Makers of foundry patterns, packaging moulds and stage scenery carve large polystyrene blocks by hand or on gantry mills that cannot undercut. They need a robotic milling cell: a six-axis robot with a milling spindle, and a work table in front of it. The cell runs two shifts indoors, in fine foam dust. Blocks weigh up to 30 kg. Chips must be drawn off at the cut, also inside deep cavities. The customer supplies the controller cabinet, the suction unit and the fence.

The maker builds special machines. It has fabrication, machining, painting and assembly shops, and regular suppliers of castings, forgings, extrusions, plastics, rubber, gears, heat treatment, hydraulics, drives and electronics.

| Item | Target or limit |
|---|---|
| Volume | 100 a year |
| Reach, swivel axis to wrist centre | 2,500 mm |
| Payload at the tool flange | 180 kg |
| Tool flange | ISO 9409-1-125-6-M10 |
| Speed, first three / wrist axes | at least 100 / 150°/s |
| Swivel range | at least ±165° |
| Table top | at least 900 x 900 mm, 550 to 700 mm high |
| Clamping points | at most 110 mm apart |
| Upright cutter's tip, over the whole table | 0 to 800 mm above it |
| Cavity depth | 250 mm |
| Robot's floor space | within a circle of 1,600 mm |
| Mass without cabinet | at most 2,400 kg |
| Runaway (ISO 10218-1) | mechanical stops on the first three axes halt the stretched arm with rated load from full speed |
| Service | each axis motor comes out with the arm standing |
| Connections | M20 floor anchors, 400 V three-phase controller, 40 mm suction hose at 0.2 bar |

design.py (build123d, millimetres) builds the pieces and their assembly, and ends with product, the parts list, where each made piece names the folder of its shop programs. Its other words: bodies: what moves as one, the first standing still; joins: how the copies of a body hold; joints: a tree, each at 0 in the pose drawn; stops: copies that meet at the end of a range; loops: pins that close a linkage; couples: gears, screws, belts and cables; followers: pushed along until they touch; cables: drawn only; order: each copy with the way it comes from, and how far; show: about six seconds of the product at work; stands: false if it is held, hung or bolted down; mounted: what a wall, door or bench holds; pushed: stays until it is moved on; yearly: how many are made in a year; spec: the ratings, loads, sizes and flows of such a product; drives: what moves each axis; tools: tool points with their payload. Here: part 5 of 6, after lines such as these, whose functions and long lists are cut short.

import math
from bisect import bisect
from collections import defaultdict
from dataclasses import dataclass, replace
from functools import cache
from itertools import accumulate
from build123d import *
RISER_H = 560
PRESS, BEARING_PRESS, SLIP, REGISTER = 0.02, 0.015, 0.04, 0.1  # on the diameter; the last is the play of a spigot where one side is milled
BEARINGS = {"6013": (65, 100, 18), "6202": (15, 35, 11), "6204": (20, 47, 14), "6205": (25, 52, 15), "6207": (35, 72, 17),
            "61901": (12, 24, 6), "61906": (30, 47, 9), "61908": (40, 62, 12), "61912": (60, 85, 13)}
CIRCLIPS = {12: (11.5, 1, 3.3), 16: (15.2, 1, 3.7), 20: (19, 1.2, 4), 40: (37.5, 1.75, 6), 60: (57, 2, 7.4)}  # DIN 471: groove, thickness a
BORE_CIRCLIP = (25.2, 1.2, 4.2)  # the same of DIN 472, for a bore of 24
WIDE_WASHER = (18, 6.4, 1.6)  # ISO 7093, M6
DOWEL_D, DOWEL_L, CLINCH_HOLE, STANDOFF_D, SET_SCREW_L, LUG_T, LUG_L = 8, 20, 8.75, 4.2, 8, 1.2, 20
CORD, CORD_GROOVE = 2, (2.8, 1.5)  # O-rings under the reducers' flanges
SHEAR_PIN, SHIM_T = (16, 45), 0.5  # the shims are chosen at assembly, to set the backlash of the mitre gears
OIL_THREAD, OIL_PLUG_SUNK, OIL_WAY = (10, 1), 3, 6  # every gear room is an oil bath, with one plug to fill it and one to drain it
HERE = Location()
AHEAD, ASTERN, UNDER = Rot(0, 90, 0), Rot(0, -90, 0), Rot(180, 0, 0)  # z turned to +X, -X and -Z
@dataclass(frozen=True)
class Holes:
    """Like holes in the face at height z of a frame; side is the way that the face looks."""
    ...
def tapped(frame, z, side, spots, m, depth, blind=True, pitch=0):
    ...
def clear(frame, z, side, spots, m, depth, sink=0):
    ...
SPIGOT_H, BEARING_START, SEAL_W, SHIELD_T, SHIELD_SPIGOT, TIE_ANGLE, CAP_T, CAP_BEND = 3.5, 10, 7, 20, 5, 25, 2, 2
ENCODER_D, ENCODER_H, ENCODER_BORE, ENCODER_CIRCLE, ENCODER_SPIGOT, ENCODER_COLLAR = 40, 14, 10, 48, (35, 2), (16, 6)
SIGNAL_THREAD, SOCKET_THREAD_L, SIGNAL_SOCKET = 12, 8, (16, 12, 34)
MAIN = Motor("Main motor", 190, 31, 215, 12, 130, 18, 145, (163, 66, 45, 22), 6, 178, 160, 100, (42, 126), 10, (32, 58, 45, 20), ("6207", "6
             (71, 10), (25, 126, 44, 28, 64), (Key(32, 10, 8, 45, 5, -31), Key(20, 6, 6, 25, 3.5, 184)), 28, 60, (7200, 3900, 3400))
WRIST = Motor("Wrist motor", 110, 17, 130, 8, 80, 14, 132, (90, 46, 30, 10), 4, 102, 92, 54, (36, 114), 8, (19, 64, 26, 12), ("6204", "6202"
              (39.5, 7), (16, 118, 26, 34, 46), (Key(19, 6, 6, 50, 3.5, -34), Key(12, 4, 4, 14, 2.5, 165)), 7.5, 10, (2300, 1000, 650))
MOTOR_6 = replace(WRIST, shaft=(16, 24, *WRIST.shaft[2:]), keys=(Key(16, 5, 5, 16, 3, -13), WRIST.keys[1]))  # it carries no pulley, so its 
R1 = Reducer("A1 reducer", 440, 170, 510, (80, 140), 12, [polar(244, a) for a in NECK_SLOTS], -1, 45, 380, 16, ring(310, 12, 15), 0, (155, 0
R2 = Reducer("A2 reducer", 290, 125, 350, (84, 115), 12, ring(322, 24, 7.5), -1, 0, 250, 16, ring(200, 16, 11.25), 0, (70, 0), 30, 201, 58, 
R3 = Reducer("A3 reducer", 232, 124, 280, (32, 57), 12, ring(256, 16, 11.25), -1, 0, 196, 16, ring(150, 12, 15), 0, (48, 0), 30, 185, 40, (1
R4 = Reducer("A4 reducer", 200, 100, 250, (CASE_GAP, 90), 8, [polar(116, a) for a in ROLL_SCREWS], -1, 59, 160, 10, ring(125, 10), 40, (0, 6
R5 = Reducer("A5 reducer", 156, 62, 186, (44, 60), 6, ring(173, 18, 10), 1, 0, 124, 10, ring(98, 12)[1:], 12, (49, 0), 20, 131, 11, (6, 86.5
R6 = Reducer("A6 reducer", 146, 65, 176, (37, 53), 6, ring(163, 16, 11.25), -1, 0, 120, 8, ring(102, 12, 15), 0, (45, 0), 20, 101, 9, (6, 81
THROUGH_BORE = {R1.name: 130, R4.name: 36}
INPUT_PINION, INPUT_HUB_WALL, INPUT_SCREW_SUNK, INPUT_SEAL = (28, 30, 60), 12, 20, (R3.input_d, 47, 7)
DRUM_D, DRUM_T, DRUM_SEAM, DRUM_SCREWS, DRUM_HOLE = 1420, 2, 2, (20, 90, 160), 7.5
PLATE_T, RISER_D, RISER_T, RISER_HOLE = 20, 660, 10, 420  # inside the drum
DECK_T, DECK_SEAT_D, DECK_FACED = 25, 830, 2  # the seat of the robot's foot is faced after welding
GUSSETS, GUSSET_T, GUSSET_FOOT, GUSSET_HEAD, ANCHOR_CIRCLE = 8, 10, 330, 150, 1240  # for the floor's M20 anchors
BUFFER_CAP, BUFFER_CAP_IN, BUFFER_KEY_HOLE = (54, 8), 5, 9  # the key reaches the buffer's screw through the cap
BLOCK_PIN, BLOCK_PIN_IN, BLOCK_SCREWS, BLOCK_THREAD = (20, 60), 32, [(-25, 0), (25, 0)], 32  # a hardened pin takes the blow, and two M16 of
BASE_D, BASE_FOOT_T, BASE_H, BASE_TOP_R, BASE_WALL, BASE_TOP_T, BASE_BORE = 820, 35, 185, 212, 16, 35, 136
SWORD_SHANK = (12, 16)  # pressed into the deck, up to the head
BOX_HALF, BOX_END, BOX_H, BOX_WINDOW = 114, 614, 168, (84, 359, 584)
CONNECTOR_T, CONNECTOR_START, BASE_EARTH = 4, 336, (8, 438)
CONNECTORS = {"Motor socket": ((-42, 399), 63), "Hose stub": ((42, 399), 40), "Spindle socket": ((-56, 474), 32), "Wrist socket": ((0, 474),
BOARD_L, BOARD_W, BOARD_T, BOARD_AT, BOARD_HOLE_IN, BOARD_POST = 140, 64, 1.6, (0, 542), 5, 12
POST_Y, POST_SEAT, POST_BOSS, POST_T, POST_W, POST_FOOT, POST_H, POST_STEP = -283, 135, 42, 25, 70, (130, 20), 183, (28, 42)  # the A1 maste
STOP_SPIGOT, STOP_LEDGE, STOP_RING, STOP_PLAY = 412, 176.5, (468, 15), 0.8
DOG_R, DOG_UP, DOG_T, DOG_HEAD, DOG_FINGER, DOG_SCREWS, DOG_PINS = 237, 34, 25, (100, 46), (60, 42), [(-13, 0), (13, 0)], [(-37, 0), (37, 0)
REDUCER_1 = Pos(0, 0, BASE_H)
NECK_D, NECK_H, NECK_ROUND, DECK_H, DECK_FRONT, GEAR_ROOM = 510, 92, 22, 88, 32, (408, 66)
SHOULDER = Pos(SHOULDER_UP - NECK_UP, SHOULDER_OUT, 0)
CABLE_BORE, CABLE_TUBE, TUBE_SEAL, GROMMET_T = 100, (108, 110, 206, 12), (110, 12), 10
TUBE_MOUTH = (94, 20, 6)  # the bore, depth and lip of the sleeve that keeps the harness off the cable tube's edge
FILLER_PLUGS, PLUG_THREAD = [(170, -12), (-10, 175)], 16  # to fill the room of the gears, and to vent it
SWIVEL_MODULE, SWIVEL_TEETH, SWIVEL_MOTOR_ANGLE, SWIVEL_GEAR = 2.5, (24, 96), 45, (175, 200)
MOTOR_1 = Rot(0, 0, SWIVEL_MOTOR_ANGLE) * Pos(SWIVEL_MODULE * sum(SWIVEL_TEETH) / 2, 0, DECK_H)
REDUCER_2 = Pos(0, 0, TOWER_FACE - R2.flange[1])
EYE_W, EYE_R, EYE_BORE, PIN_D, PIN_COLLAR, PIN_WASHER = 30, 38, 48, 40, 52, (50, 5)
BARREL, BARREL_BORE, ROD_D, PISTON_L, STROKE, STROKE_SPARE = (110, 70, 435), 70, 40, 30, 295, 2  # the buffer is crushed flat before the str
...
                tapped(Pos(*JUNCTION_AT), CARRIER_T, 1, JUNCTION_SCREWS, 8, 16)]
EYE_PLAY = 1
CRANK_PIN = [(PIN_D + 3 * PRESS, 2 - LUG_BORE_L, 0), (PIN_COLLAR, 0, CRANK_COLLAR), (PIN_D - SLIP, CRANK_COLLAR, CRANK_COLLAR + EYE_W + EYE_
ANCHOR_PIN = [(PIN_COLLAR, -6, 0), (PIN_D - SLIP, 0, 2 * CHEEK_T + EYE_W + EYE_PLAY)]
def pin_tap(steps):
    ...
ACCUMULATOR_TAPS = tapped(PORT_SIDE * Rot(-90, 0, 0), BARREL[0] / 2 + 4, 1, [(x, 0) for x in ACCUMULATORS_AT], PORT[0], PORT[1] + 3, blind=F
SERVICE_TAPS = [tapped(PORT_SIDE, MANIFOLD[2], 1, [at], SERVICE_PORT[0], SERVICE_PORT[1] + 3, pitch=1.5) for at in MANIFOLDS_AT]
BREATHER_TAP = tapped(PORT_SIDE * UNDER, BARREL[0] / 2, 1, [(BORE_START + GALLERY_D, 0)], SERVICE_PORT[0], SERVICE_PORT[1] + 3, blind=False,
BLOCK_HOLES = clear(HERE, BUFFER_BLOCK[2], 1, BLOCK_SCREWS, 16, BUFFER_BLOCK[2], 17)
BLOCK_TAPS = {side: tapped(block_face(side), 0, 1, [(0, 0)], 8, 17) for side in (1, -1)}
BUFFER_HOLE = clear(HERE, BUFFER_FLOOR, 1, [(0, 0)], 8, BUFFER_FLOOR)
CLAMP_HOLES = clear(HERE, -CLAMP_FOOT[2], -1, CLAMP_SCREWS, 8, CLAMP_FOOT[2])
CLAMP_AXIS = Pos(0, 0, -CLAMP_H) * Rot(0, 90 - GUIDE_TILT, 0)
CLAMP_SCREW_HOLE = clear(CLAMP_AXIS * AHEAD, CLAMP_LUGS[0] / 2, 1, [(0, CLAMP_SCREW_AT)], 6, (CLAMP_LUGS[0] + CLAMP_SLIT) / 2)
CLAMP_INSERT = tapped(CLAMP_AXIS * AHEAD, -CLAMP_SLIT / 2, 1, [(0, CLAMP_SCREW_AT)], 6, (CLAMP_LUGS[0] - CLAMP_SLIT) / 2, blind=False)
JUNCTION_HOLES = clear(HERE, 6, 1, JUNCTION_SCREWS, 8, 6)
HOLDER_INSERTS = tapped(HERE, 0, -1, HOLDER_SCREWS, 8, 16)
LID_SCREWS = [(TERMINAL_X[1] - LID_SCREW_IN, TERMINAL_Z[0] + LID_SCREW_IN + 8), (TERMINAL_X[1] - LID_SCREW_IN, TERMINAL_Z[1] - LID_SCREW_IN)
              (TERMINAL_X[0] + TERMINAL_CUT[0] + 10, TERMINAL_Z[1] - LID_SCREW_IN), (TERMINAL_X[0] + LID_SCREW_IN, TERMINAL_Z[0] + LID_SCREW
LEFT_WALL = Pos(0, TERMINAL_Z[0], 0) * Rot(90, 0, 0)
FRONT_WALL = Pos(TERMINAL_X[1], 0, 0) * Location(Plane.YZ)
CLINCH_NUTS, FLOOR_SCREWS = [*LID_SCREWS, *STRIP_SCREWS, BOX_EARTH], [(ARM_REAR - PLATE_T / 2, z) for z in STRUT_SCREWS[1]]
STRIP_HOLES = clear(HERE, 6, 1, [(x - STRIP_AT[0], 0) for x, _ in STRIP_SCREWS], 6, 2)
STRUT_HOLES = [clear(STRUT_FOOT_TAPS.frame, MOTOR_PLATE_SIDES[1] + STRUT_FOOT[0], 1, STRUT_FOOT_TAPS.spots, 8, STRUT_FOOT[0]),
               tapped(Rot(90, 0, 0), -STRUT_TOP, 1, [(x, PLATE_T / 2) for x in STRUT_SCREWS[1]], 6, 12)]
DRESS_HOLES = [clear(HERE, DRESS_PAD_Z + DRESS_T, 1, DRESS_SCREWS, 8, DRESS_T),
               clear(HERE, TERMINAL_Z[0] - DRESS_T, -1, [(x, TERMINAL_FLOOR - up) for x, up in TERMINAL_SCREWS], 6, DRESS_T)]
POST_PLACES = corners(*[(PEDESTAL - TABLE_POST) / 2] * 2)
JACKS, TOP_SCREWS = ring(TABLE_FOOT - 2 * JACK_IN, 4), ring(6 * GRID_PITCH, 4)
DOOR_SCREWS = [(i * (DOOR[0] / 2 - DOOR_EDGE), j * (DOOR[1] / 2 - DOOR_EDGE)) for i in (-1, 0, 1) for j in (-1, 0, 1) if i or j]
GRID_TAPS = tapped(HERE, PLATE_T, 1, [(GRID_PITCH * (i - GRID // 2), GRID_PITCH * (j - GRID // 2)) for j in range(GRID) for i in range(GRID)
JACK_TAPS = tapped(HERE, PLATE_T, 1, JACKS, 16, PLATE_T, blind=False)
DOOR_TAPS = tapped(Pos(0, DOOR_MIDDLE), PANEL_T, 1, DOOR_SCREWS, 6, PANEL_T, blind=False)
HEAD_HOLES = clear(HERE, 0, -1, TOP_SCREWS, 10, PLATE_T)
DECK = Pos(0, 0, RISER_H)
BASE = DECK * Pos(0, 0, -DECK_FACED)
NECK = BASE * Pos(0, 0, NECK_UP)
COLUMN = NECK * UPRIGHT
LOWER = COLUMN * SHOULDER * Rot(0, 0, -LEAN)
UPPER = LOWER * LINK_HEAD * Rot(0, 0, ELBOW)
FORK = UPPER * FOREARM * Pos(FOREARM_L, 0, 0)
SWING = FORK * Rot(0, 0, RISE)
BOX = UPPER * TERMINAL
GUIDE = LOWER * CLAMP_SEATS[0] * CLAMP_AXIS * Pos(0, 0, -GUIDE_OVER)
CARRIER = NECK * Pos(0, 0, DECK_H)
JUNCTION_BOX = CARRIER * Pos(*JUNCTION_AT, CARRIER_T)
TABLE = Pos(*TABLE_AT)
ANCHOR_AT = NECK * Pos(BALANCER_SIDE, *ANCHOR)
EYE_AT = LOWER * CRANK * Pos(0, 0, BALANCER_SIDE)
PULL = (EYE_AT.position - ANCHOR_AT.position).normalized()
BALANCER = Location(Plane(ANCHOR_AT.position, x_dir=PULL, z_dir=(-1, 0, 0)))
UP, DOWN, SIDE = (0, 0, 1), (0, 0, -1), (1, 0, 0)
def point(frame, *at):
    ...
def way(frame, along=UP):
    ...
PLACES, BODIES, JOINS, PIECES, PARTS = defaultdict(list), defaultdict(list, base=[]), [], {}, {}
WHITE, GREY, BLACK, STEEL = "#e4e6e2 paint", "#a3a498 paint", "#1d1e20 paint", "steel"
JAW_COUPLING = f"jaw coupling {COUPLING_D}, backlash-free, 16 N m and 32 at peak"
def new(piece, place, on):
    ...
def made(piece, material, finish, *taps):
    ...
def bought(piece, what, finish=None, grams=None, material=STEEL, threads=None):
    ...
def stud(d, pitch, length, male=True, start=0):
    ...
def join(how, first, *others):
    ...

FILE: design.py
class Bench:
    """The steps that build the product, or a group that is built aside."""

    def __init__(self, name=""):
        self.name, self.steps = name, []

    def put(self, what, frame=None, along=UP, travel=40, **more):
        """Puts copies, or a group, in from the way along of a frame."""
        if isinstance(what, Bench):
            self.steps.append({"group": what.name, "steps": what.steps})
        names = ["@" + what.name] if isinstance(what, Bench) else [what] if isinstance(what, str) else list(what)
        self.steps.append({"put": names} | ({"from": way(frame, along), "travel": travel} if frame else {}) | more)
        return what

    def lead(self, what, frame, *moves):
        """Puts a copy in by several straight moves, given from its place outward."""
        return self.put(what, path=[point(frame, *move) - frame.position for move in moves])

    def screw(self, holes, frame, into, on, length=0, aside=None):
        """Socket screws in those holes, as long as the tapped holes into allow. aside gives the way by which each comes to its hole."""
        m, grip = round(into.d), holes.depth - holes.sink
        longest = grip + into.depth - 1.5 * into.pitch * into.blind
        length = length or max(n for n in (6, 8, 10, 12, 16, *range(20, 70, 5), *range(70, 200, 10)) if n <= longest)
        piece = bought(f"Screw M{m}x{length}", f"ISO4762 M{m}x{length}")
        names = [new(piece, frame * at, on) for at in holes.mouths(holes.sink)]
        out, travel = way(frame * holes.mouths()[0]), length + holes.sink + 2
        if not aside:
            return self.put(names, HERE, out, travel)
        for name, spot in zip(names, holes.spots):
            self.put(name, path=[out * travel, way(frame * holes.frame, aside(*spot)) * 250])

    def key(self, key, frame, on, shaft):
        name = new(bought(key.name, f"parallel key DIN 6885 A {key.w}x{key.h}x{key.length}", STEEL), frame * key.place, on)
        join("press", name, shaft)
        return self.put(name, frame * key.place, UP, key.h + 2)

    def clip(self, clip, frame, on, shaft, along=UP):
        piece = bought(f"Circlip {clip.d}", f"circlip DIN 471 {clip.d}x{CIRCLIPS[clip.d][1]}", "blackened steel", material="spring steel")
        PIECES[piece]["flexible"] = True
        join("snap", self.put(new(piece, frame * Pos(0, 0, clip.z), on), frame, along, 40), shaft)  # pliers spread it

    def set_screw(self, tap, shaft_d, frame, on, length=SET_SCREW_L):
        """Its tip bears on a shaft of that diameter."""
        size, at = f"M{tap.d}x{length}", frame * tap.frame * Pos(0, 0, shaft_d / 2 + length)
        self.put(new(bought(f"Set screw {size}", f"ISO4026 {size}"), at, on), at, UP, length + 3)

    def pins(self, d, length, frames, on, into, hardened=False):
        """Dowels that are pressed in until they stand on those frames."""
        if hardened:
            piece = bought(f"Stop pin {d}", f"hardened dowel pin ISO 8734 A {d}x{length}", STEEL)
        else:
            piece = bought("Shear pin" if (d, length) == SHEAR_PIN else f"Dowel {d}", f"ISO2338 {d}x{length}")
        join("press", into, *self.put([new(piece, at, on) for at in frames], frames[0], UP, length + 25))

    def oil_plugs(self, ports, frame, on):
        piece = bought("Oil plug", "sealing plug DIN 906 M{}x{}".format(*OIL_THREAD), "zinc steel", threads=stud(*OIL_THREAD, SET_SCREW_L))
        for tap in ports[1::2]:
            at = frame * tap.mouths(OIL_PLUG_SUNK)[0]
            self.put(new(piece, at, on), at, UP, tap.depth)

    def seal(self, piece, sizes, frame, on, into, side, travel):
        name = new(bought(piece, "radial shaft seal {}x{}x{}".format(*sizes), "black rubber", material="rubber FKM"), frame, on)
        join("press", self.put(name, frame, (0, 0, side), travel), into)

    def buffer_block(self, seat, cuts, link, on, buffer, sides=(1, -1)):
        """A block on the seat of a link, with such a buffer on each of those sides. Each cap is tapped in over its buffer's screw."""
        self.pins(*BLOCK_PIN, [seat * Pos(0, 0, -BLOCK_PIN_IN)], on, link, hardened=True)
        self.put(new(made("Buffer block", "structural steel S355", WHITE, *BLOCK_TAPS.values()), seat, on), seat, UP, BLOCK_PIN[1] - BLOCK_PIN_IN + 5)
        self.screw(BLOCK_HOLES, seat, taps(cuts, 16), on)
        for side in sides:
            at = seat * block_face(side)
            cup = self.put(new(made(buffer, "aluminium 6063-T6", WHITE), at, on), at, UP, 10)
            self.screw(BUFFER_HOLE, at, BLOCK_TAPS[side], on)
            join("press", cup, self.put(new(made("Buffer cap", "steel C45", WHITE), at * Pos(0, 0, buffer_length(buffer)), on), at, UP, BUFFER_CAP_IN + 5))

    def retainers(self, tap, frame, on, aside=0):
        """Three wide washers on screws, which hold a bearing's outer ring in its seat. aside: how far they keep out on their way in."""
        for at, (x, y) in zip(tap.mouths(), tap.spots):
            washer, out = new("Washer M6", frame * at, on), way(frame * at)
            self.put(washer, path=[out * 8, *[way(frame * tap.frame, (x, y, 0)) * aside] * bool(aside), out * 90])
        self.screw(clear(tap.frame, tap.z + tap.side * WIDE_WASHER[2], tap.side, tap.spots, tap.d, WIDE_WASHER[2]), frame, tap, on)

    def earth_lug(self, at, on, length):
        lug = new(bought("Earth lug", "ring cable lug M6, 6 mm2, tinned", "tin", material="copper"), at, on)
        self.put(lug, at, UP, 15)
        self.put(new(bought(f"Screw M6x{length}", f"ISO4762 M6x{length}"), at * Pos(0, 0, LUG_T), on), at, UP, length + 2)
        PARTS[f"{on} earth"] = at

    def bearing(self, size, frame, z, inner_on, outer_on, side, travel):
        what = f"BEARING {size}" if size in ("6202", "6204", "6205") else f"deep groove ball bearing {size}-2RS"
        rings = [new(bought(f"Bearing {size} {which} ring", what, STEEL), frame * Pos(0, 0, z), on) for which, on in (("inner", inner_on), ("outer", outer_on))]
        return self.put(rings, frame, (0, 0, side), travel)


def outward(x, y):
    return x, y, 0


def taps(cuts, m, nth=0):
    return [h for h in cuts if isinstance(h, Holes) and h.pitch and h.d == m][nth]


def build_motor(m, axis, at, on, spin=0, shield_turn=0, plug_turn=180):
    """A servo motor on the bench. Its brake holds the shaft until 24 V lift it."""
    bench, shaft_bench, rotor, turning, n = Bench(f"{axis} motor"), Bench(f"{axis} motor shaft"), f"{axis} motor", at * Rot(0, 0, spin), m.name
    rear, alloy, size = at * Rot(0, 0, shield_turn), "aluminium 6061-T6", f"{m.stator_d} x {m.stack[1] - m.stack[0]}"
    flange = bench.put(new(made(f"{n} flange", alloy, WHITE), at, on))
    seal = bench.put(new(bought(f"{n} shaft seal", f"radial shaft seal {BEARINGS[m.bearings[0]][0]}x{m.seal_d}x{SEAL_W}", "black rubber", material="rubber FKM"), at, on), at, UP, 30)
    shaft = shaft_bench.put(new(made("A6 motor shaft" if m is MOTOR_6 else f"{n} shaft", "steel C45", STEEL, drive_tap(m)), turning, rotor))
    unit = f"frameless servo motor {size}, 400 V, {m.torque} N m"
    magnets = shaft_bench.put(new(bought(f"{n} rotor", unit, "nickel", m.grams[1]), turning, rotor), at, UP, m.brake_end)
    front = shaft_bench.bearing(m.bearings[0], at, BEARING_START, rotor, on, -1, 100)
    back = shaft_bench.bearing(m.bearings[1], at, m.rear_bearing, rotor, on, 1, 100)
    bench.put(shaft_bench, at, UP, 100)
    frame_bench = Bench(f"{axis} motor frame")
    housing = frame_bench.put(new(made(f"{n} housing", "aluminium 6063-T6", WHITE, power_tap(m), *housing_taps(m)), at, on))
    stator = frame_bench.put(new(bought(f"{n} stator", unit, "copper", m.grams[0]), at, on), at, UP, m.housing_end)
    bench.put(frame_bench, at, UP, 240)
    bench.screw(motor_flange_cuts(m)[3], at, housing_taps(m)[0], on)
    _, d, w = BEARINGS[m.bearings[1]]
    washer = bought(f"{n} wave washer", f"wave spring washer for a bearing of {d}", "blackened steel", material="spring steel")
    PIECES[washer]["flexible"] = True
    bench.put(new(washer, at * Pos(0, 0, m.rear_bearing + w), on), at, UP, 80)  # the rear bearing slides in the shield against it
    bench.put(new(made(f"{n} shield", alloy, WHITE, *[h for cuts in shield_cuts(m) for h in cuts]), rear, on), at, UP, 100)
    brake_taps, _, ties, cap_taps = shield_cuts(m)[1]
    bench.screw(ties, rear, housing_taps(m)[1], on)
    for key in m.keys:
        bench.key(key, turning, rotor, shaft)
    unit = f"spring-applied holding brake 24 V, {m.brake_torque} N m"
    brake = bench.put([new(bought(f"{n} brake", unit, "blackened steel", m.grams[2], threads=brake_holes(m)[1].threads()), rear, on),
                       new(bought(f"{n} brake disc", unit, STEEL, m.grams[2] // 10), turning, rotor)], at, UP, 70)
    bench.screw(brake_holes(m)[0], rear, brake_taps, on)
    bench.clip(m.clip, turning, rotor, shaft)
    unit, seat = "multi-turn absolute encoder 5 V, 20 bit, hollow shaft 10", Pos(0, 0, m.brake_end)
    bench.put([new(bought("Encoder", unit, "green plastic", 45, "PBT-GF30"), rear * seat, on),
               new(bought("Encoder disc", unit, STEEL, 20, threads=ENCODER_TAP.threads()), turning * seat, rotor)], at, UP, 30)
    bench.set_screw(ENCODER_TAP, ENCODER_BORE - SLIP, turning * seat, rotor, 3)
    bench.screw(ENCODER_HOLES, rear * seat, brake_holes(m)[1], on)
    bench.put(new(made(f"{n} cap", "aluminium 5052-H32", WHITE), at * Pos(0, 0, m.shield_end), on), at, UP, 70)
    bench.screw(cap_holes(m), at * Pos(0, 0, m.shield_end), cap_taps, on)
    plugs, power = [], ("Main power socket", "M40", 70) if m is MAIN else ("Power socket", "M23", 30)
    for piece, what, tap, frame, turn in (("Encoder socket", "angled M12 encoder socket with plug, 8 poles", signal_tap(m), rear, 180),
                                          (power[0], "angled {} motor socket with plug, 630 V {} A, 3 phases, earth and brake".format(*power[1:]), power_tap(m), at, plug_turn)):
        plugs.append(frame * tap.mouths()[0] * Rot(0, 0, turn))
        bench.put(new(bought(piece, what, "nickel", 5 * tap.d, threads=stud(tap.d, tap.pitch, SOCKET_THREAD_L)), plugs[-1], on), plugs[-1], UP, 12)
    join("press", shaft, magnets, front[0], back[0])
    join("press", flange, seal, front[1])
    join("glue", housing, stator)  # with an epoxy for 180 C, which holds where the hot housing would let go of a press fit
    PARTS[axis] = dict(sockets=(SIGNAL_SOCKET, m.socket[2:]), stator=stator, rotor=magnets, shaft=shaft, motor=at, plugs=plugs, on=on, turning=turning)
    return bench


def fit_pinion(motor, piece, axis):
    at, on = PARTS[axis]["turning"], f"{axis} motor"
    pinion = new(made(piece, "case-hardening steel 16MnCr5", STEEL, PINION_TAP), at, on)
    PIECES[piece]["folder"] = "a1_pinion"
    join("press", motor.put(pinion, at, DOWN, 70), PARTS[axis]["shaft"])
    motor.set_screw(PINION_TAP, motor_shaft_steps(MAIN)[0][0], at, on)
    return motor


def bolt_motor(bench, m, axis, into):
    bench.screw(motor_flange_cuts(m)[2], PARTS[axis]["motor"], into, PARTS[axis]["on"])


def build_reducer(r, case_at, case_on, carrier_at, carrier_on, input_on, spin=0):
    """A reducer as it comes, with its oil plugs, an O-ring under its flange, and a dowel each in its carrier and its case."""
    bench, kind = Bench(r.name), "hollow " * (r.name in THROUGH_BORE)
    unit, grams = f"{kind}cycloidal reducer {r.flange_d} x {r.length}, ratio {r.ratio}, with main bearings and seals", 1000 * r.kilograms
    threads = [t for tap in case_ports(r)[1::2] + DOG_SEAT_CUTS[:1] * (r is R1) for t in tap.threads()]
    names = [new(bought(f"{r.name} case", unit, WHITE, 0.36 * grams, threads=threads), case_at, case_on),
             new(bought(f"{r.name} carrier", unit, STEEL, 0.58 * grams, threads=None if r.carrier_sink else carrier_holes(r).threads()), carrier_at, carrier_on),
             new(bought(f"{r.name} input", unit, "blackened steel"), case_at * Rot(0, 0, spin), input_on)]
    bench.put(names[:2] if r is R3 else names)
    if r is R3:
        bench.seal("Input seal", INPUT_SEAL, carrier_at * Pos(0, 0, INPUT_SEAL_AT), carrier_on, names[1], 1, 15)
    bench.oil_plugs(case_ports(r), case_at, case_on)
    seat = r.seat + r.case_side * (CORD_GROOVE[1] - CORD / 2)
    bench.put(new(bought(f"{r.name} O-ring", f"ORING {r.cord_d}x{CORD}"), case_at * Pos(0, 0, seat), case_on), case_at, (0, 0, -r.case_side), r.length)
    dowel = bench.put(new(bought("Dowel 8", f"ISO2338 {DOWEL_D}x{DOWEL_L}"), carrier_at * Pos(*r.dowel, -DOWEL_L / 2), carrier_on), carrier_at, DOWN, 15)
    join("press", dowel, names[1])
    pin = case_at * Pos(*r.case_pin_at, r.seat) * (UNDER if r.case_side > 0 else HERE) * Pos(0, 0, -r.case_pin_l / 2)
    bench.pins(r.case_pin[0], r.case_pin_l, [pin], case_on, names[0])
    PARTS[r.name] = dict(case=names[0], carrier=names[1], input=names[2], at=case_at)
    return bench


def build_stand(shop):
    riser, mild = Bench("riser"), "mild steel S235"  # MAG fillet welds
    floor = riser.put(new(made("Floor plate", mild, BLACK, *rim_taps()), HERE, "base"))
    tube = riser.put(new(made("Riser tube", mild, BLACK), Rot(0, 0, 180 / GUSSETS) * Pos(0, 0, PLATE_T), "base"), HERE, UP, 50)
    gussets = riser.put([new(made("Gusset", mild, BLACK), Rot(0, 0, 360 * k / GUSSETS) * Pos(RISER_D / 2, GUSSET_T / 2, PLATE_T) * Rot(90, 0, 0), "base")
                         for k in range(GUSSETS)], HERE, UP, RISER_H)
    deck = riser.put(new(made("Deck", mild, BLACK, *DECK_CUTS, *DECK_RIM), DECK * Pos(0, 0, -DECK_T), "base"), HERE, UP, 50)
    for plate in (floor, deck):
        join("weld", plate, tube, *gussets)
    join("weld", tube, *gussets)
    shop.put(riser)
    for turn in (0, 180):
        half = Rot(0, 0, turn)
        shop.put(new(made("Drum half", "steel DC01", WHITE), half, "base"), half, (0, 1, 0), DRUM_D / 2 + 10)
        for a, b in zip(DRUM_HOLES[::2], DRUM_HOLES[1::2]):
            shop.put([new(bought("Button screw M6x12", "ISO7380 M6x12"), half * h.mouths()[0], "base") for h in (a, b)], half * a.mouths()[0], UP, 15)
    return floor


def build_table(shop):
    stand, mild = Bench("pedestal"), "mild steel S235"  # MAG fillet welds
    foot = stand.put(new(made("Table foot", mild, GREY, JACK_TAPS), TABLE, "base"))
    posts = stand.put([new(made("Table post", mild, GREY), TABLE * Pos(*at, PLATE_T), "base") for at in POST_PLACES], HERE, UP, 50)
    for k in range(4):
        at = TABLE * Rot(0, 0, 90 * k) * Pos(0, PANEL_BACK + PANEL_T - PEDESTAL / 2, PLATE_T) * Rot(90, 0, 0)
        panel = stand.put(new(made("Side panel", mild, GREY) if k else made("Door panel", mild, GREY, DOOR_TAPS), at, "base"), HERE, UP, TABLE_H)
        join("weld", panel, foot, posts[(k + 2) % 4], posts[(k + 3) % 4])
    head = stand.put(new(made("Table head", mild, GREY), TABLE * Pos(0, 0, PLATE_T + PEDESTAL_H), "base"), HERE, UP, 50)
    join("weld", foot, *posts)
    join("weld", head, *posts)
    shop.put(stand, HERE, UP, 50)
    shop.put(new(made("Table top", mild, "#3a3a40 steel", GRID_TAPS), TABLE * Pos(0, 0, TABLE_H - PLATE_T), "base"), HERE, UP, 50)
    shop.screw(HEAD_HOLES, TABLE * Pos(0, 0, PLATE_T + PEDESTAL_H), GRID_TAPS, "base", 30, outward)
    door = PLACES["Door panel"][0] * Pos(0, DOOR_MIDDLE, PANEL_T)
    shop.put(new(made("Door", "steel DC01", GREY), door, "base"), door, UP, 30)
    shop.screw(clear(HERE, DOOR_T, 1, DOOR_SCREWS, 6, DOOR_T), door, DOOR_TAPS, "base")
    for at in JACKS:
        shop.put(new(bought("Nut M16", "ISO4032 M16"), TABLE * Pos(*at, PLATE_T), "base"), HERE, UP, 30)
        shop.put(new(bought("Jack screw", f"ISO4017 M16x{JACK_L}"), TABLE * Pos(*at, JACK_L), "base"), HERE, UP, JACK_L + 2)
    return foot

def build_swivel(shop):
    """Base, reducer 1 and column are bolted together on the bench, from below."""
    bench, iron = Bench("swivel"), "ductile iron"
    bench.put(new(made("Column", iron, WHITE, *COLUMN_UNDERSIDE, *COLUMN_DECK, *COLUMN_LEFT, *COLUMN_RIGHT, *COLUMN_PORT), COLUMN, "column"))
    bench.oil_plugs(COLUMN_PORT, COLUMN, "column")
    tube = bench.put(new(made("Cable tube", "mild steel S235", "zinc steel"), NECK * Pos(0, 0, GEAR_ROOM[1]), "column"), HERE, DOWN, 90)
    join("press", tube, "Column-1")
    at = BASE * REDUCER_1
    bench.put(build_reducer(R1, at, "column", at, "base", "A1 centre gear"), HERE, DOWN, 230)
    seal = bought("Tube seal", f"radial shaft seal {TUBE_SEAL[0]}x{THROUGH_BORE[R1.name]}x{TUBE_SEAL[1]}", "black rubber", material="rubber NBR")
    join("press", bench.put(new(seal, at * Pos(0, 0, 2), "base"), HERE, DOWN, 20), PARTS[R1.name]["carrier"])
    mouth = bought("Mouth sleeve", f"edge sleeve for a tube {CABLE_TUBE[1]} x {(CABLE_TUBE[1] - CABLE_BORE) // 2}", "black rubber", material="TPE")
    join("press", tube, bench.put(new(mouth, NECK * Pos(0, 0, GEAR_ROOM[1] - CABLE_TUBE[2]) * UNDER, "column"), HERE, DOWN, TUBE_MOUTH[1] + 5))
    bench.screw(case_holes(R1), at, taps(COLUMN_UNDERSIDE, 12), "column")
    dog = at * DOG_SEAT
    bench.pins(*SHEAR_PIN, [dog * Pos(*spot, DOG_T - SHEAR_PIN[1]) for spot in DOG_PINS], "column", PARTS[R1.name]["case"], hardened=True)
    bench.put(new(made("Stop dog", "structural steel S355", "zinc steel"), dog, "column"), dog, UP, DOG_T + 5)
    bench.screw(DOG_HOLES[0], dog, DOG_SEAT_CUTS[0], "column")
    foot = Bench("base")
    frame = foot.put(new(made("Base frame", iron, WHITE, *BASE_TOPSIDE, *BASE_STOPS[0], *BASE_STOPS[1], RELIEF_TAPS, BASE_LIFTS), BASE, "base"))
    for seat, cuts, side in zip(SWIVEL_SEATS, BASE_STOPS, (-1, 1)):
        foot.buffer_block(BASE * seat, cuts, frame, "base", "Swivel buffer", [side])
    foot.put(new(made("Stop ring", "structural steel S355", "zinc steel"), BASE * Pos(0, 0, STOP_LEDGE), "stop ring"), HERE, UP, 30)
    foot.put(new(bought("Strain relief", "split cable clamp frame with grommets for 12 cables", "black plastic", 400, "PA6"), BASE, "base"), HERE, DOWN, BASE_CEILING + 10)
    foot.screw(RELIEF_HOLES, BASE, RELIEF_TAPS, "base")
    foot.pins(DOWEL_D, DOWEL_L, [BASE * Pos(*spot, POST_SEAT - DOWEL_L / 2) for spot in POST_DOWELS], "base", frame)
    bench.put(foot, HERE, DOWN, 40)
    bench.screw(clear(HERE, BASE_H - BASE_TOP_T, -1, R1.carrier_spots, 16, BASE_TOP_T), BASE, carrier_holes(R1), "base")
    round_pin, sword_pin = BASE * Pos(*FOOT_PINS[0], -FOOT_PIN_IN), BASE * Pos(*FOOT_PINS[1], 0)
    shop.pins(*SHEAR_PIN, [round_pin], "base", "Deck-1")
    join("press", "Deck-1", shop.put(new(bought("Sword pin", f"flat-sided locating pin, head {SHEAR_PIN[0]}, shank {SWORD_SHANK[0]} n6, hardened", STEEL), sword_pin, "base"), HERE, UP, FOOT_PIN_IN + 5))
    shop.put(bench, HERE, UP, 200)
    grommet = bought("Column grommet", f"split grommet {CABLE_BORE} for 12 cables", "black rubber", material="rubber EPDM")
    join("press", shop.put(new(grommet, NECK * Pos(0, 0, DECK_H - GROMMET_T), "column"), HERE, UP, 30), "Column-1")
    shop.put(new(bought("Bundle clamp", f"split cable clamp {CABLE_BORE} with rubber inserts for 12 cables", "black plastic", 250, "PA6"), CARRIER, "column"), HERE, UP, 30)
    shop.screw(BUNDLE_HOLES, CARRIER, taps(COLUMN_DECK, 6), "column")
    plug = bought("Filler plug", f"screw plug DIN 908 M{PLUG_THREAD}x1.5 with sealing ring", "zinc steel", threads=stud(PLUG_THREAD, 1.5, 12))
    shop.put([new(plug, CARRIER * Pos(*spot), "column") for spot in FILLER_PLUGS], HERE, UP, 15)
    shop.screw(FOOT_HOLES, BASE, taps(DECK_CUTS, 20), "base", aside=outward)
    post = BASE * Pos(0, POST_Y + POST_T / 2, POST_SEAT) * Rot(90, 0, 0)
    shop.lead(new(made("Mastering post", "mild steel S235", WHITE), post, "base"), HERE, (0, 0, DOWEL_L / 2 + 2), (0, -150, 0))
    shop.screw(POST_HOLES[0], post, taps(BASE_TOPSIDE, 8), "base")

    panel, at = Bench("connector panel"), BASE * Pos(0, 0, BOX_H)
    plate = panel.put(new(made("Connector plate", "mild steel S235", "zinc steel"), at, "base"))
    under = at * Pos(0, 0, CONNECTOR_T) * UNDER
    posts = panel.put([new(bought("Stand-off", f"STANDOFF M3x{BOARD_POST}"), at * Pos(x, y, CONNECTOR_T) * UNDER, "base") for x, y in BOARD_POSTS], HERE, UP, 20)
    join("press", plate, *posts)
    PARTS["board"] = at * Pos(*BOARD_AT, CONNECTOR_T - BOARD_POST) * UNDER
    panel.put(new(made("Encoder board", "FR4", "green"), PARTS["board"], "base"), under, UP, 30)
    panel.screw(Holes(HERE, BOARD_T, 1, BOARD_HOLES, 3.2, BOARD_T), PARTS["board"], tapped(HERE, 0, 1, [], 3, 7, blind=False), "base")
    for piece, what in (("Motor socket", "round panel socket M63, 630 V, 9 poles and earth of 70 A, 6 poles of 13 A"), ("Hose stub", "bulkhead hose stub 40"),
                        ("Wrist socket", "round panel socket M32, 630 V, 9 poles and earth of 20 A, 6 poles of 7 A"),
                        ("Spindle socket", "round panel socket M32, 7 poles, 630 V 25 A"), ("Data socket", "round panel socket M25, 26 poles")):
        spot, d = CONNECTORS[piece]
        seat = at * Pos(*spot, CONNECTOR_T)
        panel.put(new(bought(piece, what, "nickel", 4 * d, threads=stud(d, 1.5, 12, start=-CONNECTOR_T)), seat, "base"), HERE, UP, 25)
        panel.put(new(bought(f"Lock nut M{d}", f"lock nut M{d}x1.5", "nickel", threads=stud(d, 1.5, 5, male=False, start=5)), seat * Pos(0, 0, -CONNECTOR_T - 5), "base"), HERE, DOWN, 20)
    panel.earth_lug(at * Pos(*BASE_EARTH) * UNDER, "base", 20)
    for k in range(2):  # the cell's bonding conductor goes between them
        panel.put(new(bought("Nut M6", "ISO4032 M6"), at * Pos(*BASE_EARTH, CONNECTOR_T + 5.2 * k), "base"), HERE, UP, 20)
    shop.put(panel, HERE, UP, 50)
    shop.screw(clear(HERE, CONNECTOR_T, 1, BOX_SCREWS, 6, CONNECTOR_T), at, taps(BASE_TOPSIDE, 6), "base")
    for side, piece in ((-1, "Left shroud"), (1, "Right shroud")):
        shop.put(new(made(piece, "ABS", "#eef0f0 plastic"), DECK, "base"), HERE, (side, 0, 0), DRUM_D / 2 + 10)
        shop.put([new(bought("Washer M6", "wide washer ISO 7093 {1}x{0}x{2}".format(*WIDE_WASHER), "zinc steel"), DECK * at, "base") for at in shroud_holes(side)[0].mouths()], HERE, UP, 15)
        shop.put([new("Button screw M6x12", DECK * at, "base") for at in shroud_holes(side)[0].mouths(-WIDE_WASHER[2])], HERE, UP, 15)

    motor = build_motor(MAIN, "A1", NECK * MOTOR_1, "column", meshed(*SWIVEL_TEETH, SWIVEL_MOTOR_ANGLE) - SWIVEL_MOTOR_ANGLE, -90)
    shop.put(fit_pinion(motor, "A1 pinion", "A1"), HERE, UP, 80)
    bolt_motor(shop, MAIN, "A1", taps(COLUMN_DECK, 12, 1))


def build_shoulder(shop):
    tower = COLUMN * SHOULDER
    shop.put(build_reducer(R2, tower * REDUCER_2, "column", LOWER * REDUCER_2, "link arm", "A2 motor"), tower, DOWN, 100)
    shop.screw(case_holes(R2), tower * REDUCER_2, taps(COLUMN_LEFT, 12), "column")
    shop.put(fit_pinion(build_motor(MAIN, "A2", tower * Rot(0, 0, -90), "column", 90, -90), "Drive pinion", "A2"), tower, UP, 300)
    bolt_motor(shop, MAIN, "A2", taps(COLUMN_RIGHT, 12))

    bench = Bench("link arm")
    link = bench.put(new(made("Link arm", "ductile iron", WHITE, *LINK_INNER_HUB, *LINK_INNER_HEAD, *LINK_OUTER_HUB, *LINK_OUTER_HEAD, *LINK_REAR), LOWER, "link arm"))
    holder = bought("Conduit holder", f"split holder for a corrugated conduit of {CONDUIT_D}, with two M8 inserts", "black plastic", 250, "PA6", HOLDER_INSERTS.threads())
    bench.lead(new(holder, LOWER * HOLDER_SEAT, "link arm"), LOWER, (0, 0, 30), (-HOLDER_SEAT.position.X, 0, 0), (0, 0, -200))
    bench.screw(HOLDER_HOLES, LOWER, HOLDER_INSERTS, "link arm")
    crank = LOWER * CRANK * Pos(0, 0, LUG_FACES[1]) * UNDER
    join("press", link, bench.put(new(made("Crank pin", "alloy steel 42CrMo4", STEEL, pin_tap(CRANK_PIN)), crank, "link arm"), crank, UP, 80))
    for seat, cuts, buffer in zip(BUFFER_SEATS, (LINK_INNER_HUB, LINK_INNER_HEAD), ("Buffer", "Elbow buffer")):
        bench.buffer_block(LOWER * seat, cuts, link, "link arm", buffer)
    shop.put(bench, LOWER, DOWN, 120)
    shop.screw(clear(REDUCER_2, -HUB_WALL, -1, R2.carrier_spots, 16, HUB_WALL), LOWER, carrier_holes(R2), "link arm")

    stand, mild = Bench("balancer bracket"), "structural steel S355"  # MAG fillet welds
    plate = stand.put(new(made("Balancer plate", mild, WHITE, *CARRIER_CUTS), CARRIER, "column"))
    across = ANCHOR_AT * Location(Plane.YZ)
    cheeks = stand.put([new(made("Balancer cheek", mild, WHITE), across * Pos(0, 0, z), "column") for z in ((EYE_W + EYE_PLAY) / 2, -(EYE_W + EYE_PLAY) / 2 - CHEEK_T)], HERE, UP, 30)
    join("weld", plate, *cheeks)
    cylinder, unit, rod_at = Bench("cylinder"), f"hydraulic counterbalance cylinder {BARREL_BORE}/{ROD_D} x {STROKE}, 210 bar, with rod wiper", Location(Plane(EYE_AT.position, x_dir=-PULL, z_dir=SIDE))
    ends = cylinder.put([new(bought("Balancer barrel", unit, BLACK, 17900, threads=[t for tap in (ACCUMULATOR_TAPS, *SERVICE_TAPS, BREATHER_TAP) for t in tap.threads()]), BALANCER, "balancer barrel"),
                         new(bought("Balancer rod", unit, "chrome", 5400), rod_at, "balancer rod")])
    for end, at, on in zip(ends, (BALANCER, rod_at), ("balancer barrel", "balancer rod")):
        bush = bought("Eye bush", f"self-lubricating plain bearing bush ISO 4379 {PIN_D}x{EYE_BORE}x{EYE_W}", "bronze", material="phosphor bronze")
        join("press", end, cylinder.put(new(bush, at, on), at, UP, EYE_W + 5))
    for (piece, what, finish, grams), tap in zip((("Pressure gauge", "pressure gauge 50, 0 to 250 bar, liquid-filled", "chrome", 160),
                                                  ("Filling valve", "filling and bleeding valve with cap, 400 bar", "zinc steel", 80),
                                                  ("Breather", "sintered breather filter", "brass", 25)), (*SERVICE_TAPS, BREATHER_TAP)):
        at = BALANCER * tap.mouths()[0]
        cylinder.put(new(bought(piece, what, finish, grams, threads=stud(SERVICE_PORT[0], 1.5, SERVICE_PORT[1])), at, "balancer barrel"), at, UP, SERVICE_PORT[1] + 5)
    bench = Bench("counterbalance")
    bench.put(stand)
    bench.put(cylinder, HERE, UP, 120)
    pin = across * Pos(0, 0, (EYE_W + EYE_PLAY) / 2 + CHEEK_T) * UNDER
    bench.put(new(made("Anchor pin", "alloy steel 42CrMo4", STEEL, pin_tap(ANCHOR_PIN)), pin, "column"), pin, DOWN, 80)
    for where, at, steps, on in ((bench, pin, ANCHOR_PIN, "column"), (shop, crank, CRANK_PIN, "link arm")):
        end = at * Pos(0, 0, steps[-1][2])
        where.put(new(bought("End washer", "shaft end washer 50x11x5", "zinc steel"), end, on), end, UP, 10)
        where.screw(clear(HERE, PIN_WASHER[1], 1, [(0, 0)], 10, PIN_WASHER[1]), end, pin_tap(steps), on)
        if where is bench:
            shop.put(bench, LOWER, DOWN, 300)
            shop.screw(CARRIER_CUTS[0], CARRIER, taps(COLUMN_DECK, 16), "column")
    shop.pins(*SHEAR_PIN, [CARRIER * Pos(*spot, -SHEAR_PIN_IN) for spot in SHEAR_PINS], "column", plate)  # they take the cylinder's pull off the screws
    shop.put([new(bought("Accumulator", "nitrogen diaphragm accumulator 0.75 l, 210 bar, with gas valve and bonded seal", BLACK, 3700, threads=stud(PORT[0], 1.5, PORT[1])), BALANCER * at, "balancer barrel")
              for at in ACCUMULATOR_TAPS.mouths()], BALANCER * PORT_SIDE, (0, 1, 0), 20)  # last, since they lie over the plate's screws


def mitre_gear(bench, large, at, on, shaft):
    """It is keyed, and pressed on toward +z of the frame at; a small one stops on a shim."""
    module, teeth, _, _, back, _ = LARGE_BEVEL if large else SMALL_BEVEL
    if not large:
        bench.put(new(bought("Gear shim", f"shim ring DIN 988 12x18x{SHIM_T}", STEEL), at * Pos(0, 0, back), on), at, DOWN, 30)
    bench.key((BEND_KEYS if large else FLANGE_KEYS)[0], at, on, shaft)
    gear = new(bought(f"{'Large' if large else 'Small'} mitre gear", f"hardened mitre gear, module {module}, {teeth} teeth", "blackened steel"), at, on)
    join("press", bench.put(gear, at, DOWN, 30), shaft)
    return gear


def cartridge_shim(bench, at, flange):
    bench.put(new(made("Cartridge shim", "steel DC01", STEEL), at * Pos(0, 0, flange - SHIM_T), "fork"), at, UP, 30)


def pulley(piece, p, at, on):
    alloy, threads = "aluminium" if p.teeth == PULLEY_TEETH else STEEL, HUB_TAP.threads() if HUB_TAP in p.cuts else None
    return new(bought(piece, f"toothed pulley AT10, {p.teeth} teeth, {'flanged' if p.flanged else 'plain'}, finish-bored {p.key.d} with keyway", alloy, material=alloy, threads=threads), at, on)


def fit_belt(bench, piece, p, centres, at, on):
    name = new(bought(piece, f"polyurethane toothed belt {BELT_W} AT10 {p.teeth * BELT_PITCH + 2 * centres:g} GEN III", "black rubber", material="TPU"), at * Pos(0, 0, p.start + 1), on)
    return bench.put(name, in_place="wound")  # an endless belt is slipped over its pulleys


def build_cross_shaft(name, large, sleeve, sleeve_at, sleeve_on, spin):
    """A shaft with its mitre gear, in two bearings and a seal in a cartridge or in the trunnion."""
    bench, turning = Bench(name), sleeve_at * Rot(0, 0, spin)
    housing = bench.put(new(sleeve, sleeve_at, sleeve_on))
    bench.seal("Cross shaft seal", CROSS_SEAL, sleeve_at * Pos(0, 0, CROSS_SEAL_AT), sleeve_on, housing, 1, 35)
    bearings = [bench.bearing("6204", sleeve_at, z, name, sleeve_on, side, 25) for z, side in ((gear_bearing(large), -1), (PULLEY_BEARING, 1))]
    shaft = bench.put(new(made(f"{'Bend' if large else 'Flange'} cross shaft", "steel C45", STEEL, PULLEY_TAP), turning, name), sleeve_at, DOWN, 110)
    bench.key(PULLEY_KEY, turning, name, shaft)
    PARTS[name] = dict(shaft=shaft, at=turning, gear=mitre_gear(bench, large, turning, name, shaft))
    join("press", shaft, *[inner for inner, _ in bearings])
    join("press", housing, *[outer for _, outer in bearings])
    return bench


def build_shafts(axis):
    """The bend tube in its cartridge and the flange shaft in the tube; both gears and the coupling's hub are pressed on here, where the other end can be backed."""
    bench, sleeve, inner_shaft = Bench("forearm shafts"), Bench("tube cartridge"), Bench("flange shaft")
    tube = bench.put(new(made("Bend tube", "steel C45", STEEL), axis, "A5 tube"))
    needle = bought("Needle bearing", "drawn cup needle roller bearing HK1616-2RS", STEEL)
    for z, side in zip(NEEDLES_AT[::-1], (1, -1, -1)):
        join("press", tube, bench.put(new(needle, axis * Pos(0, 0, z), "A5 tube"), axis, (0, 0, side), NEEDLE_SEATS[0].depth + 10))
    cartridge = sleeve.put(new(made("Tube cartridge", "steel C45", "blackened steel", TUBE_BEARING_TAPS), axis, "fork"))
    sleeve.seal("Bend tube seal", BEND_SEAL, axis * Pos(0, 0, TUBE_SEAL_AT), "fork", cartridge, 1, 20)
    inner, outer = sleeve.bearing("61906", axis, TUBE_BEARING, "A5 tube", "fork", -1, 20)
    sleeve.retainers(TUBE_BEARING_TAPS, axis, "fork")
    bench.put(sleeve, axis, DOWN, 60)
    join("press", tube, inner)
    join("press", cartridge, outer)
    PARTS["A5 tube"] = dict(tube=tube, gear=mitre_gear(bench, True, axis, "A5 tube", tube))
    shaft = inner_shaft.put(new(made("Flange shaft", "hardened shaft steel", STEEL), axis, "A6 motor"))
    join("press", shaft, inner_shaft.bearing("61901", axis, SHAFT_BEARING, "A6 motor", "A5 tube", 1, 40)[0])
    bench.put(inner_shaft, axis, UP, FLANGE_SHAFT[-1][2])
    clip = bought("Bore circlip 24", f"circlip DIN 472 24x{BORE_CIRCLIP[1]}", "blackened steel", material="spring steel")
    PIECES[clip]["flexible"] = True
    join("snap", bench.put(new(clip, axis * BORE_GROOVE.floor, "A5 tube"), axis, UP, 30), tube)  # pliers close it
    bench.key(FLANGE_KEYS[1], axis, "A6 motor", shaft)
    hub = bought("Coupling hub", f"steel hub of a {JAW_COUPLING}, bore {FLANGE_KEYS[1].d} with keyway", "blackened steel")
    join("press", shaft, bench.put(new(hub, UPPER * REAR * WRIST_MOTORS["A6"], "A6 motor"), axis, UP, 40))
    PARTS["A6 shaft"] = dict(shaft=shaft, gear=mitre_gear(bench, False, axis, "A6 motor", shaft))
    return bench

def build_wrist():
    bench, cast, axis = Bench("wrist"), "aluminium A356", UPPER * SHAFTS
    bench.put(new(made("Wrist fork", cast, WHITE, *FORK_RIGHT, *FORK_LEFT, *FORK_BACK, *FORK_PORTS), FORK, "fork"))
    bench.oil_plugs(FORK_PORTS, FORK, "fork")
    cartridge_shim(bench, axis, TUBE_FLANGE[0])
    bench.put(build_shafts(axis), axis, UP, 90)
    bench.screw(TUBE_CARTRIDGE_HOLES, axis, taps(FORK_BACK, 5), "fork", 16)

    for name, large, piece, side, cuts in (("A5 cross shaft", True, "Bearing cartridge", HERE, FORK_RIGHT), ("A6 cross shaft", False, "Long cartridge", UNDER, FORK_LEFT)):
        cartridge = made(piece, "steel C45", "blackened steel")
        at = FORK * CROSS * side
        cartridge_shim(bench, at, CARTRIDGE_FLANGE[1])
        bench.put(build_cross_shaft(name, large, cartridge, at, "fork", 180 / (LARGE_BEVEL if large else SMALL_BEVEL)[1]), at, UP, 120)
        bench.screw(CARTRIDGE_HOLES, at, taps(cuts, 5), "fork", 16)

    hand, nose = Bench("swing housing"), SWING * REDUCER_6
    hand.put(new(made("Swing housing", cast, WHITE, *SWING_RIGHT, *SWING_LEFT, *SWING_AHEAD, *SWING_PORTS), SWING, "swing housing"))
    hand.oil_plugs(SWING_PORTS, SWING, "swing housing")
    reducer = build_reducer(R6, nose, "swing housing", nose, "tool flange", "A6 input")
    neck = SWING * ASTERN * UNDER
    join("press", PARTS[R6.name]["input"], reducer.bearing("6204", neck, SMALL_GEAR_BEARING, "A6 input", "swing housing", -1, 40)[0])
    PARTS["A6 input"] = mitre_gear(reducer, False, neck, "A6 input", PARTS[R6.name]["input"])
    hand.put(reducer, nose, DOWN, 140)
    hand.screw(case_holes(R6), nose, taps(SWING_AHEAD, 6), "swing housing")
    hand.put(new(made("Tool flange", "steel C45", "blackened steel", *TOOL_FLANGE_HOLES), nose, "tool flange"), nose, DOWN, 30)
    hand.screw(TOOL_FLANGE_HOLES[0], nose, carrier_holes(R6), "tool flange")
    bench.put(hand, FORK, SIDE, 220)
    reducer = build_reducer(R5, FORK * REDUCER_5, "fork", SWING * REDUCER_5, "swing housing", "A5 input")
    reducer.key(input_key(R5), FORK * REDUCER_5, "A5 input", PARTS[R5.name]["input"])
    bench.put(reducer, FORK, UP, 100)
    bench.screw(case_holes(R5), FORK * REDUCER_5, taps(FORK_RIGHT, 6, 1), "fork")
    bench.screw(carrier_holes(R5), SWING * REDUCER_5, taps(SWING_RIGHT, 10), "swing housing")
    at = SWING * UNDER
    bench.put(build_cross_shaft("A6 hand shaft", False, made("Trunnion", "steel C45", "blackened steel"), at, "swing housing", 180 / SMALL_BEVEL[1]), at, UP, 120)
    bench.screw(TRUNNION_HOLES, at, taps(SWING_LEFT, 5), "swing housing")
    support = Bench("support bearing")
    flange = support.put(new(made("Support flange", "steel C45", "blackened steel", *SUPPORT_HOLES), FORK * UNDER, "fork"))
    join("press", flange, support.bearing("6013", at, SUPPORT_BEARING, "swing housing", "fork", -1, 30)[1])
    bench.put(support, at, UP, 60)
    bench.screw(SUPPORT_HOLES[0], FORK * UNDER, taps(FORK_LEFT, 5, 2), "fork")
    shafts = {"A5": [("A5 cross shaft", *[PARTS["A5 cross shaft"][k] for k in ("at", "shaft")]), ("A5 input", FORK, PARTS[R5.name]["input"])],
              "A6": [(name, PARTS[name]["at"], PARTS[name]["shaft"]) for name in ("A6 cross shaft", "A6 hand shaft")]}
    for name, side, piece, cuts in (("A5", 1, "Right wrist cover", FORK_RIGHT), ("A6", -1, "Left wrist cover", FORK_LEFT)):
        at = FORK * (HERE if side > 0 else UNDER)
        for (on, place, shaft), kind in zip(shafts[name], (("Flanged pulley", FLANGED_PULLEY), ("Plain pulley", PLAIN_PULLEY))):
            join("press", bench.put(pulley(*kind, place, on), at, UP, 40), shaft)
            bench.clip(PULLEY_CLIP, place, on, shaft)
        fit_belt(bench, "Wrist belt", PLAIN_PULLEY, -APEX, at, "fork")
        unit = f"eccentric belt tension roller {ROLLER_D} x {BELT_W + 2} with sealed needle bearing"
        bench.put([new(bought("Eccentric", unit, "blackened steel"), at * ROLLER_AT, "fork"), new(bought("Tension roller", unit, STEEL), at * ROLLER_AT, f"{name} roller")], at, UP, 30)
        bench.screw(ECCENTRIC_HOLE, at * ROLLER_AT, taps(cuts, 6), "fork")
        bench.put(new(made(piece, cast, WHITE), at * Pos(0, 0, FORK_SIDE), "fork"), at, UP, 30)
        bench.screw(cover_cuts(side)[1][0], at * Pos(0, 0, FORK_SIDE), taps(cuts, 5, 1), "fork")

    at = UPPER * REDUCER_4
    bench.put(build_reducer(R4, at, "arm", at, "fork", "A4 tube"), axis, UP, FLANGE_SHAFT[-1][2])
    bench.screw(carrier_holes(R4), at, taps(FORK_BACK, 10), "fork")
    roll = Bench("roll tube")
    PARTS["A4 tube"] = roll.put(new(made("Roll tube", "steel C45", STEEL), axis, "A4 tube"))
    roll.key(ROLL_KEYS[0], axis, "A4 tube", PARTS["A4 tube"])
    join("press", PARTS["A4 tube"], PARTS[R4.name]["input"])
    bench.put(roll, axis, UP, FLANGE_SHAFT[-1][2])
    bench.key(ROLL_KEYS[1], axis, "A4 tube", PARTS["A4 tube"])
    bench.key(BEND_KEYS[1], axis, "A5 tube", PARTS["A5 tube"]["tube"])
    return bench


def build_rear_pulleys(axis, housing):
    """Both pulleys with their bearings are pressed together on the bench."""
    roll, bend = Bench("rear pulleys"), Bench("bend pulley")
    seat = housing
    for bench, piece, p, size, z, clip, on, outer_on in ((roll, "Roll pulley", ROLL_PULLEY, "61912", ROLL_BEARING, ROLL_CLIP, "A4 tube", "arm"),
                                                         (bend, "Bend pulley", BEND_PULLEY, "61908", MIDDLE_BEARING, BEND_CLIP, "A5 tube", "A4 tube")):
        wheel = bench.put(pulley(piece, p, axis, on))
        inner, outer = bench.bearing(size, axis, z, on, outer_on, -1, 30)
        bench.clip(clip, axis, on, wheel, DOWN)
        join("press", wheel, inner)
        join("press", seat, outer)
        seat = wheel
    roll.put(bend, axis, UP, 30)
    return roll


def build_arm(shop):
    bench, axis, rear = Bench("arm"), UPPER * SHAFTS, UPPER * REAR
    housing = bench.put(new(made("Arm housing", "aluminium A356", WHITE, *ARM_LEFT, *ARM_RIGHT, *ARM_WINDOWS[0], *ARM_WINDOWS[1], *ARM_FIN, *ARM_BACK, *ARM_AHEAD), UPPER, "arm"))
    bench.put(build_reducer(R3, UPPER * REDUCER_3, "arm", LOWER * LINK_HEAD * REDUCER_3, "link arm", "A3 motor"), UPPER, DOWN, 250)
    bench.screw(case_holes(R3), UPPER * REDUCER_3, taps(ARM_LEFT, R3.case_screw), "arm")
    bench.put(build_rear_pulleys(axis, housing), axis, UP, 110)
    bench.retainers(taps(ARM_BACK, 6), UPPER, "arm", 2)
    for name, p in (("A4", ROLL_PULLEY), ("A5", BEND_PULLEY)):
        motor = WRIST_MOTORS[name].position
        fit_belt(bench, "Rear belt", p, WRIST_CENTRES, axis * Rot(0, 0, math.degrees(math.atan2(-motor.Y, -motor.X))), "arm")

    bench.pins(DOWEL_D, DOWEL_L, [rear * Pos(*spot, -DOWEL_L / 2) for spot in PLATE_DOWELS], "arm", housing)
    bench.put(new(made("Motor plate", "aluminium 6061-T6", WHITE, *MOTOR_TAPS.values(), STRUT_FOOT_TAPS), rear, "arm"), rear, UP, 50)
    bench.screw(PLATE_HOLES[0], rear, taps(ARM_BACK, 8), "arm")
    for name, seat in WRIST_MOTORS.items():  # each comes out by itself, with its pulley or its half of the coupling
        m, at, on = WRIST if name in MOTOR_PULLEYS else MOTOR_6, rear * seat, f"{name} motor"
        motor = build_motor(m, name, at, "arm", plug_turn=0)
        hub = motor.put(pulley(f"{name} motor pulley", MOTOR_PULLEYS[name], at, on) if m is WRIST else
                        new(bought("Coupling", f"steel hub of a {JAW_COUPLING}, bore {m.shaft[0]} with keyway", "blackened steel", threads=COUPLING_TAP.threads()), at, on), at, DOWN, 70)
        join("press", hub, PARTS[name]["shaft"])
        if m is WRIST:
            motor.set_screw(HUB_TAP, motor_shaft_steps(m)[0][0], at, on)
        else:
            motor.set_screw(COUPLING_TAP, motor_shaft_steps(m)[0][0], at, on, 6)
            motor.put(new(bought("Coupling spider", f"spider of a {JAW_COUPLING}, 64 Shore D", "green plastic", material="TPU"), at, on), at, DOWN, 20)
        bench.lead(motor, rear * outboard(seat), *[(-BELT_SLACK, 0, 0)] * (m is WRIST), (0, 0, 100))
        bolt_motor(bench, m, name, MOTOR_TAPS[name])
    for at, cuts in zip(BELT_WINDOWS, ARM_WINDOWS):
        bench.put(new(made("Belt cover", "aluminium 5052-H32", WHITE), UPPER * at, "arm"), UPPER, UP, 20)
        bench.screw(clear(HERE, WINDOW_COVER[2], 1, WINDOW_SCREWS, 5, WINDOW_COVER[2]), UPPER * at, taps(cuts, 5), "arm", 12)

    bench.put(build_wrist(), axis, DOWN, ARM_FRONT - ARM_REAR + 50)  # its shafts plug in, so that it comes off by reducer 4's screws alone
    bench.screw(case_holes(R4), UPPER * REDUCER_4, taps(ARM_AHEAD, 8), "arm", aside=outward)
    motor = build_motor(MAIN, "A3", UPPER * MOTOR_3 * Rot(0, 0, -90), "arm", 90, 180, 90)
    join("press", PARTS["A3"]["shaft"], motor.put(PARTS[R3.name]["input"], UPPER, DOWN, 70))
    motor.screw(INPUT_SCREW, UPPER * REDUCER_3, drive_tap(MAIN), "A3 motor")
    bench.put(motor, UPPER, UP, MOTOR_3_FACE)
    bolt_motor(bench, MAIN, "A3", taps(ARM_RIGHT, 12))
    shop.put(bench, UPPER, UP, 100)
    shop.screw(clear(LINK_HEAD * REDUCER_3, -HEAD_WALL, -1, R3.carrier_spots, 16, HEAD_WALL), LOWER, carrier_holes(R3), "link arm")
    cover = LOWER * LINK_HEAD * Pos(0, 0, HEAD_COVER_Z) * UNDER
    shop.put(new(made("Elbow cover", "aluminium 5052-H32", WHITE), cover, "link arm"), cover, UP, 80)
    shop.screw(clear(HERE, HEAD_COVER_T, 1, HEAD_COVER_SCREWS, 5, HEAD_COVER_T), cover, taps(LINK_OUTER_HEAD, 5), "link arm")


def build_dress_pack(shop):
    shop.put(new(bought("Junction box", "harness distributor box, IP65, with terminals, glands and two conduit fittings", "#55575a paint", 3800, "aluminium"), JUNCTION_BOX, "column"), HERE, UP, 60)
    shop.screw(JUNCTION_HOLES, JUNCTION_BOX, CARRIER_CUTS[2], "column")
    for seat in CLAMP_SEATS:
        shop.put(new(bought("Conduit clamp", f"slit conduit clamp {GUIDE_D} with brass insert", "#e4e6e2 plastic", 320, "PA6", CLAMP_INSERT.threads()), LOWER * seat, "link arm"), LOWER, DOWN, 60)
        shop.screw(CLAMP_HOLES, LOWER * seat, taps(LINK_OUTER_HUB, 8), "link arm")
    tube = shop.put(new(made("Guide tube", "aluminium 6063-T6", WHITE), GUIDE, "link arm"), GUIDE, UP, GUIDE_L)
    join("clamp", tube, "Conduit clamp-1", "Conduit clamp-2")
    for seat, end in zip(CLAMP_SEATS, (GUIDE * UNDER, GUIDE * Pos(0, 0, GUIDE_L))):
        shop.screw(CLAMP_SCREW_HOLE, LOWER * seat, CLAMP_INSERT, "link arm")
        join("press", tube, shop.put(new(bought("Tube sleeve", f"split clamping sleeve for a conduit of {OUTER_CONDUIT_D} in a tube {GUIDE_D} x {GUIDE_WALL}", "#e4e6e2 rubber", material="TPE"), end, "link arm"), end, UP, 25))

    at = UPPER * WRIST_CLAMP
    clamp = shop.put(new("Conduit clamp", at, "arm"), at, DOWN, 60)
    shop.screw(CLAMP_HOLES, at, taps(ARM_FIN, 8), "arm", 25)
    insert = bought("Conduit insert", f"split insert {GUIDE_D} for a conduit of {CONDUIT_D}", "black rubber", material="rubber EPDM")
    join("clamp", clamp, shop.put(new(insert, at * CLAMP_AXIS, "arm"), at * CLAMP_AXIS, DOWN, CLAMP_W + 5))
    shop.screw(CLAMP_SCREW_HOLE, at, CLAMP_INSERT, "arm")

    shop.put(new(made("Box bracket", "mild steel S235", WHITE), UPPER, "arm"), UPPER, UP, 60)
    shop.screw(DRESS_HOLES[0], UPPER, taps(ARM_RIGHT, 8), "arm")
    shop.put(new(made("Box strut", "mild steel S235", WHITE, *STRUT_HOLES), UPPER * REAR, "arm"), UPPER * REAR, UP, 30)
    shop.screw(STRUT_HOLES[0], UPPER * REAR, STRUT_FOOT_TAPS, "arm")
    bench, rubber = Bench("terminal box"), dict(finish="#b9bbb8 rubber", material="rubber EPDM")
    box = bench.put(new(made("Terminal box", "steel DC01", "#b4b6b2 paint"), BOX, "arm"))
    join("press", box, *bench.put([new(bought("Clinch nut", "CLINCH M6"), BOX * Pos(*at, TERMINAL_T), "arm") for at in CLINCH_NUTS], BOX, UP, TERMINAL_H + 5))
    strip = BOX * Pos(*STRIP_AT, TERMINAL_T)
    bench.put(new(bought("Terminal strip", "terminal strip, 800 V 32 A, in an IP65 housing with membrane cable entries and a screened compartment for the encoders", "grey plastic", 700, "PC"), strip, "arm"), BOX, UP, TERMINAL_H + 5)
    bench.screw(STRIP_HOLES, strip, tapped(HERE, 0, 1, [], 6, 6, blind=False), "arm")
    bench.earth_lug(BOX * Pos(*BOX_EARTH, TERMINAL_T + 4) * Rot(0, 0, 180), "arm", 6)
    for piece, what, at in [("Lead outlet", "cable entry plate for 7 cables", BOX * Pos(*OUTLET_AT) * UNDER),
                            *[("Hose grommet", f"cable grommet {HOSE_D}", BOX * side * Pos(x, FITTING_UP)) for side, x in ((FRONT_WALL, FRONT_GLAND), (LEFT_WALL, SIDE_GLANDS[1]))],
                            ("Lead grommet", f"cable grommet {POWER_LEAD}", BOX * LEFT_WALL * Pos(SIDE_GLANDS[0], FITTING_UP))]:
        join("snap", box, bench.put(new(bought(piece, what, **rubber), at, "arm"), at, UP, 12))
    for piece, d, x in zip(("Harness fitting", "Dress fitting"), (CONDUIT_D, OUTER_CONDUIT_D), FITTINGS_AT):
        at, what = BOX * LEFT_WALL * Pos(x, FITTING_UP), f"conduit fitting M{FITTING_D}x2 with locking ring and strain relief, for a corrugated conduit of {d}"
        bench.put(new(bought(piece, what, "#b9bbb8 plastic", 200, "PA6", stud(FITTING_D, 2, GRIP_THREAD_L)), at, "arm"), at, UP, GRIP_THREAD_L + 5)
        nut = bought(f"Lock nut M{FITTING_D}", f"lock nut M{FITTING_D}x2", "nickel", threads=stud(FITTING_D, 2, GRIP_NUT[1], male=False, start=GRIP_NUT[1]))
        bench.put(new(nut, at * Pos(0, 0, -TERMINAL_T - GRIP_NUT[1]), "arm"), at, DOWN, GRIP_THREAD_L + 5)
    shop.put(bench, UPPER, UP, 60)
    shop.put([new(bought("Nylon nut M6", "ISO7040 M6"), BOX * LEFT_WALL * Pos(*at, -TERMINAL_T) * UNDER, "arm") for at in TERMINAL_SCREWS], UPPER, UP, 15)
    shop.screw(DRESS_HOLES[1], UPPER, tapped(HERE, 0, 1, [], 6, 11, blind=False), "arm")
    shop.screw(clear(HERE, TERMINAL_T, 1, FLOOR_SCREWS, 6, TERMINAL_T), BOX, STRUT_HOLES[1], "arm")
    spacer = bought("Lid spacer", f"hexagon spacer M6x{LID_SPACER}, male and female", "zinc steel", threads=stud(6, 1, 6) + SPACER_TAP.threads())
    shop.put([new(spacer, BOX * Pos(*at, TERMINAL_H - LID_SPACER), "arm") for at in LID_SCREWS], BOX, UP, TERMINAL_H + 5)
    lid = BOX * Pos(0, 0, TERMINAL_H)
    shop.put(new(made("Terminal lid", "steel DC01", "#b4b6b2 paint"), lid * Pos(0, 0, TERMINAL_T) * UNDER, "arm"), BOX, UP, TERMINAL_H + 5)
    shop.screw(clear(HERE, TERMINAL_T, 1, LID_SCREWS, 6, TERMINAL_T), lid, SPACER_TAP, "arm")
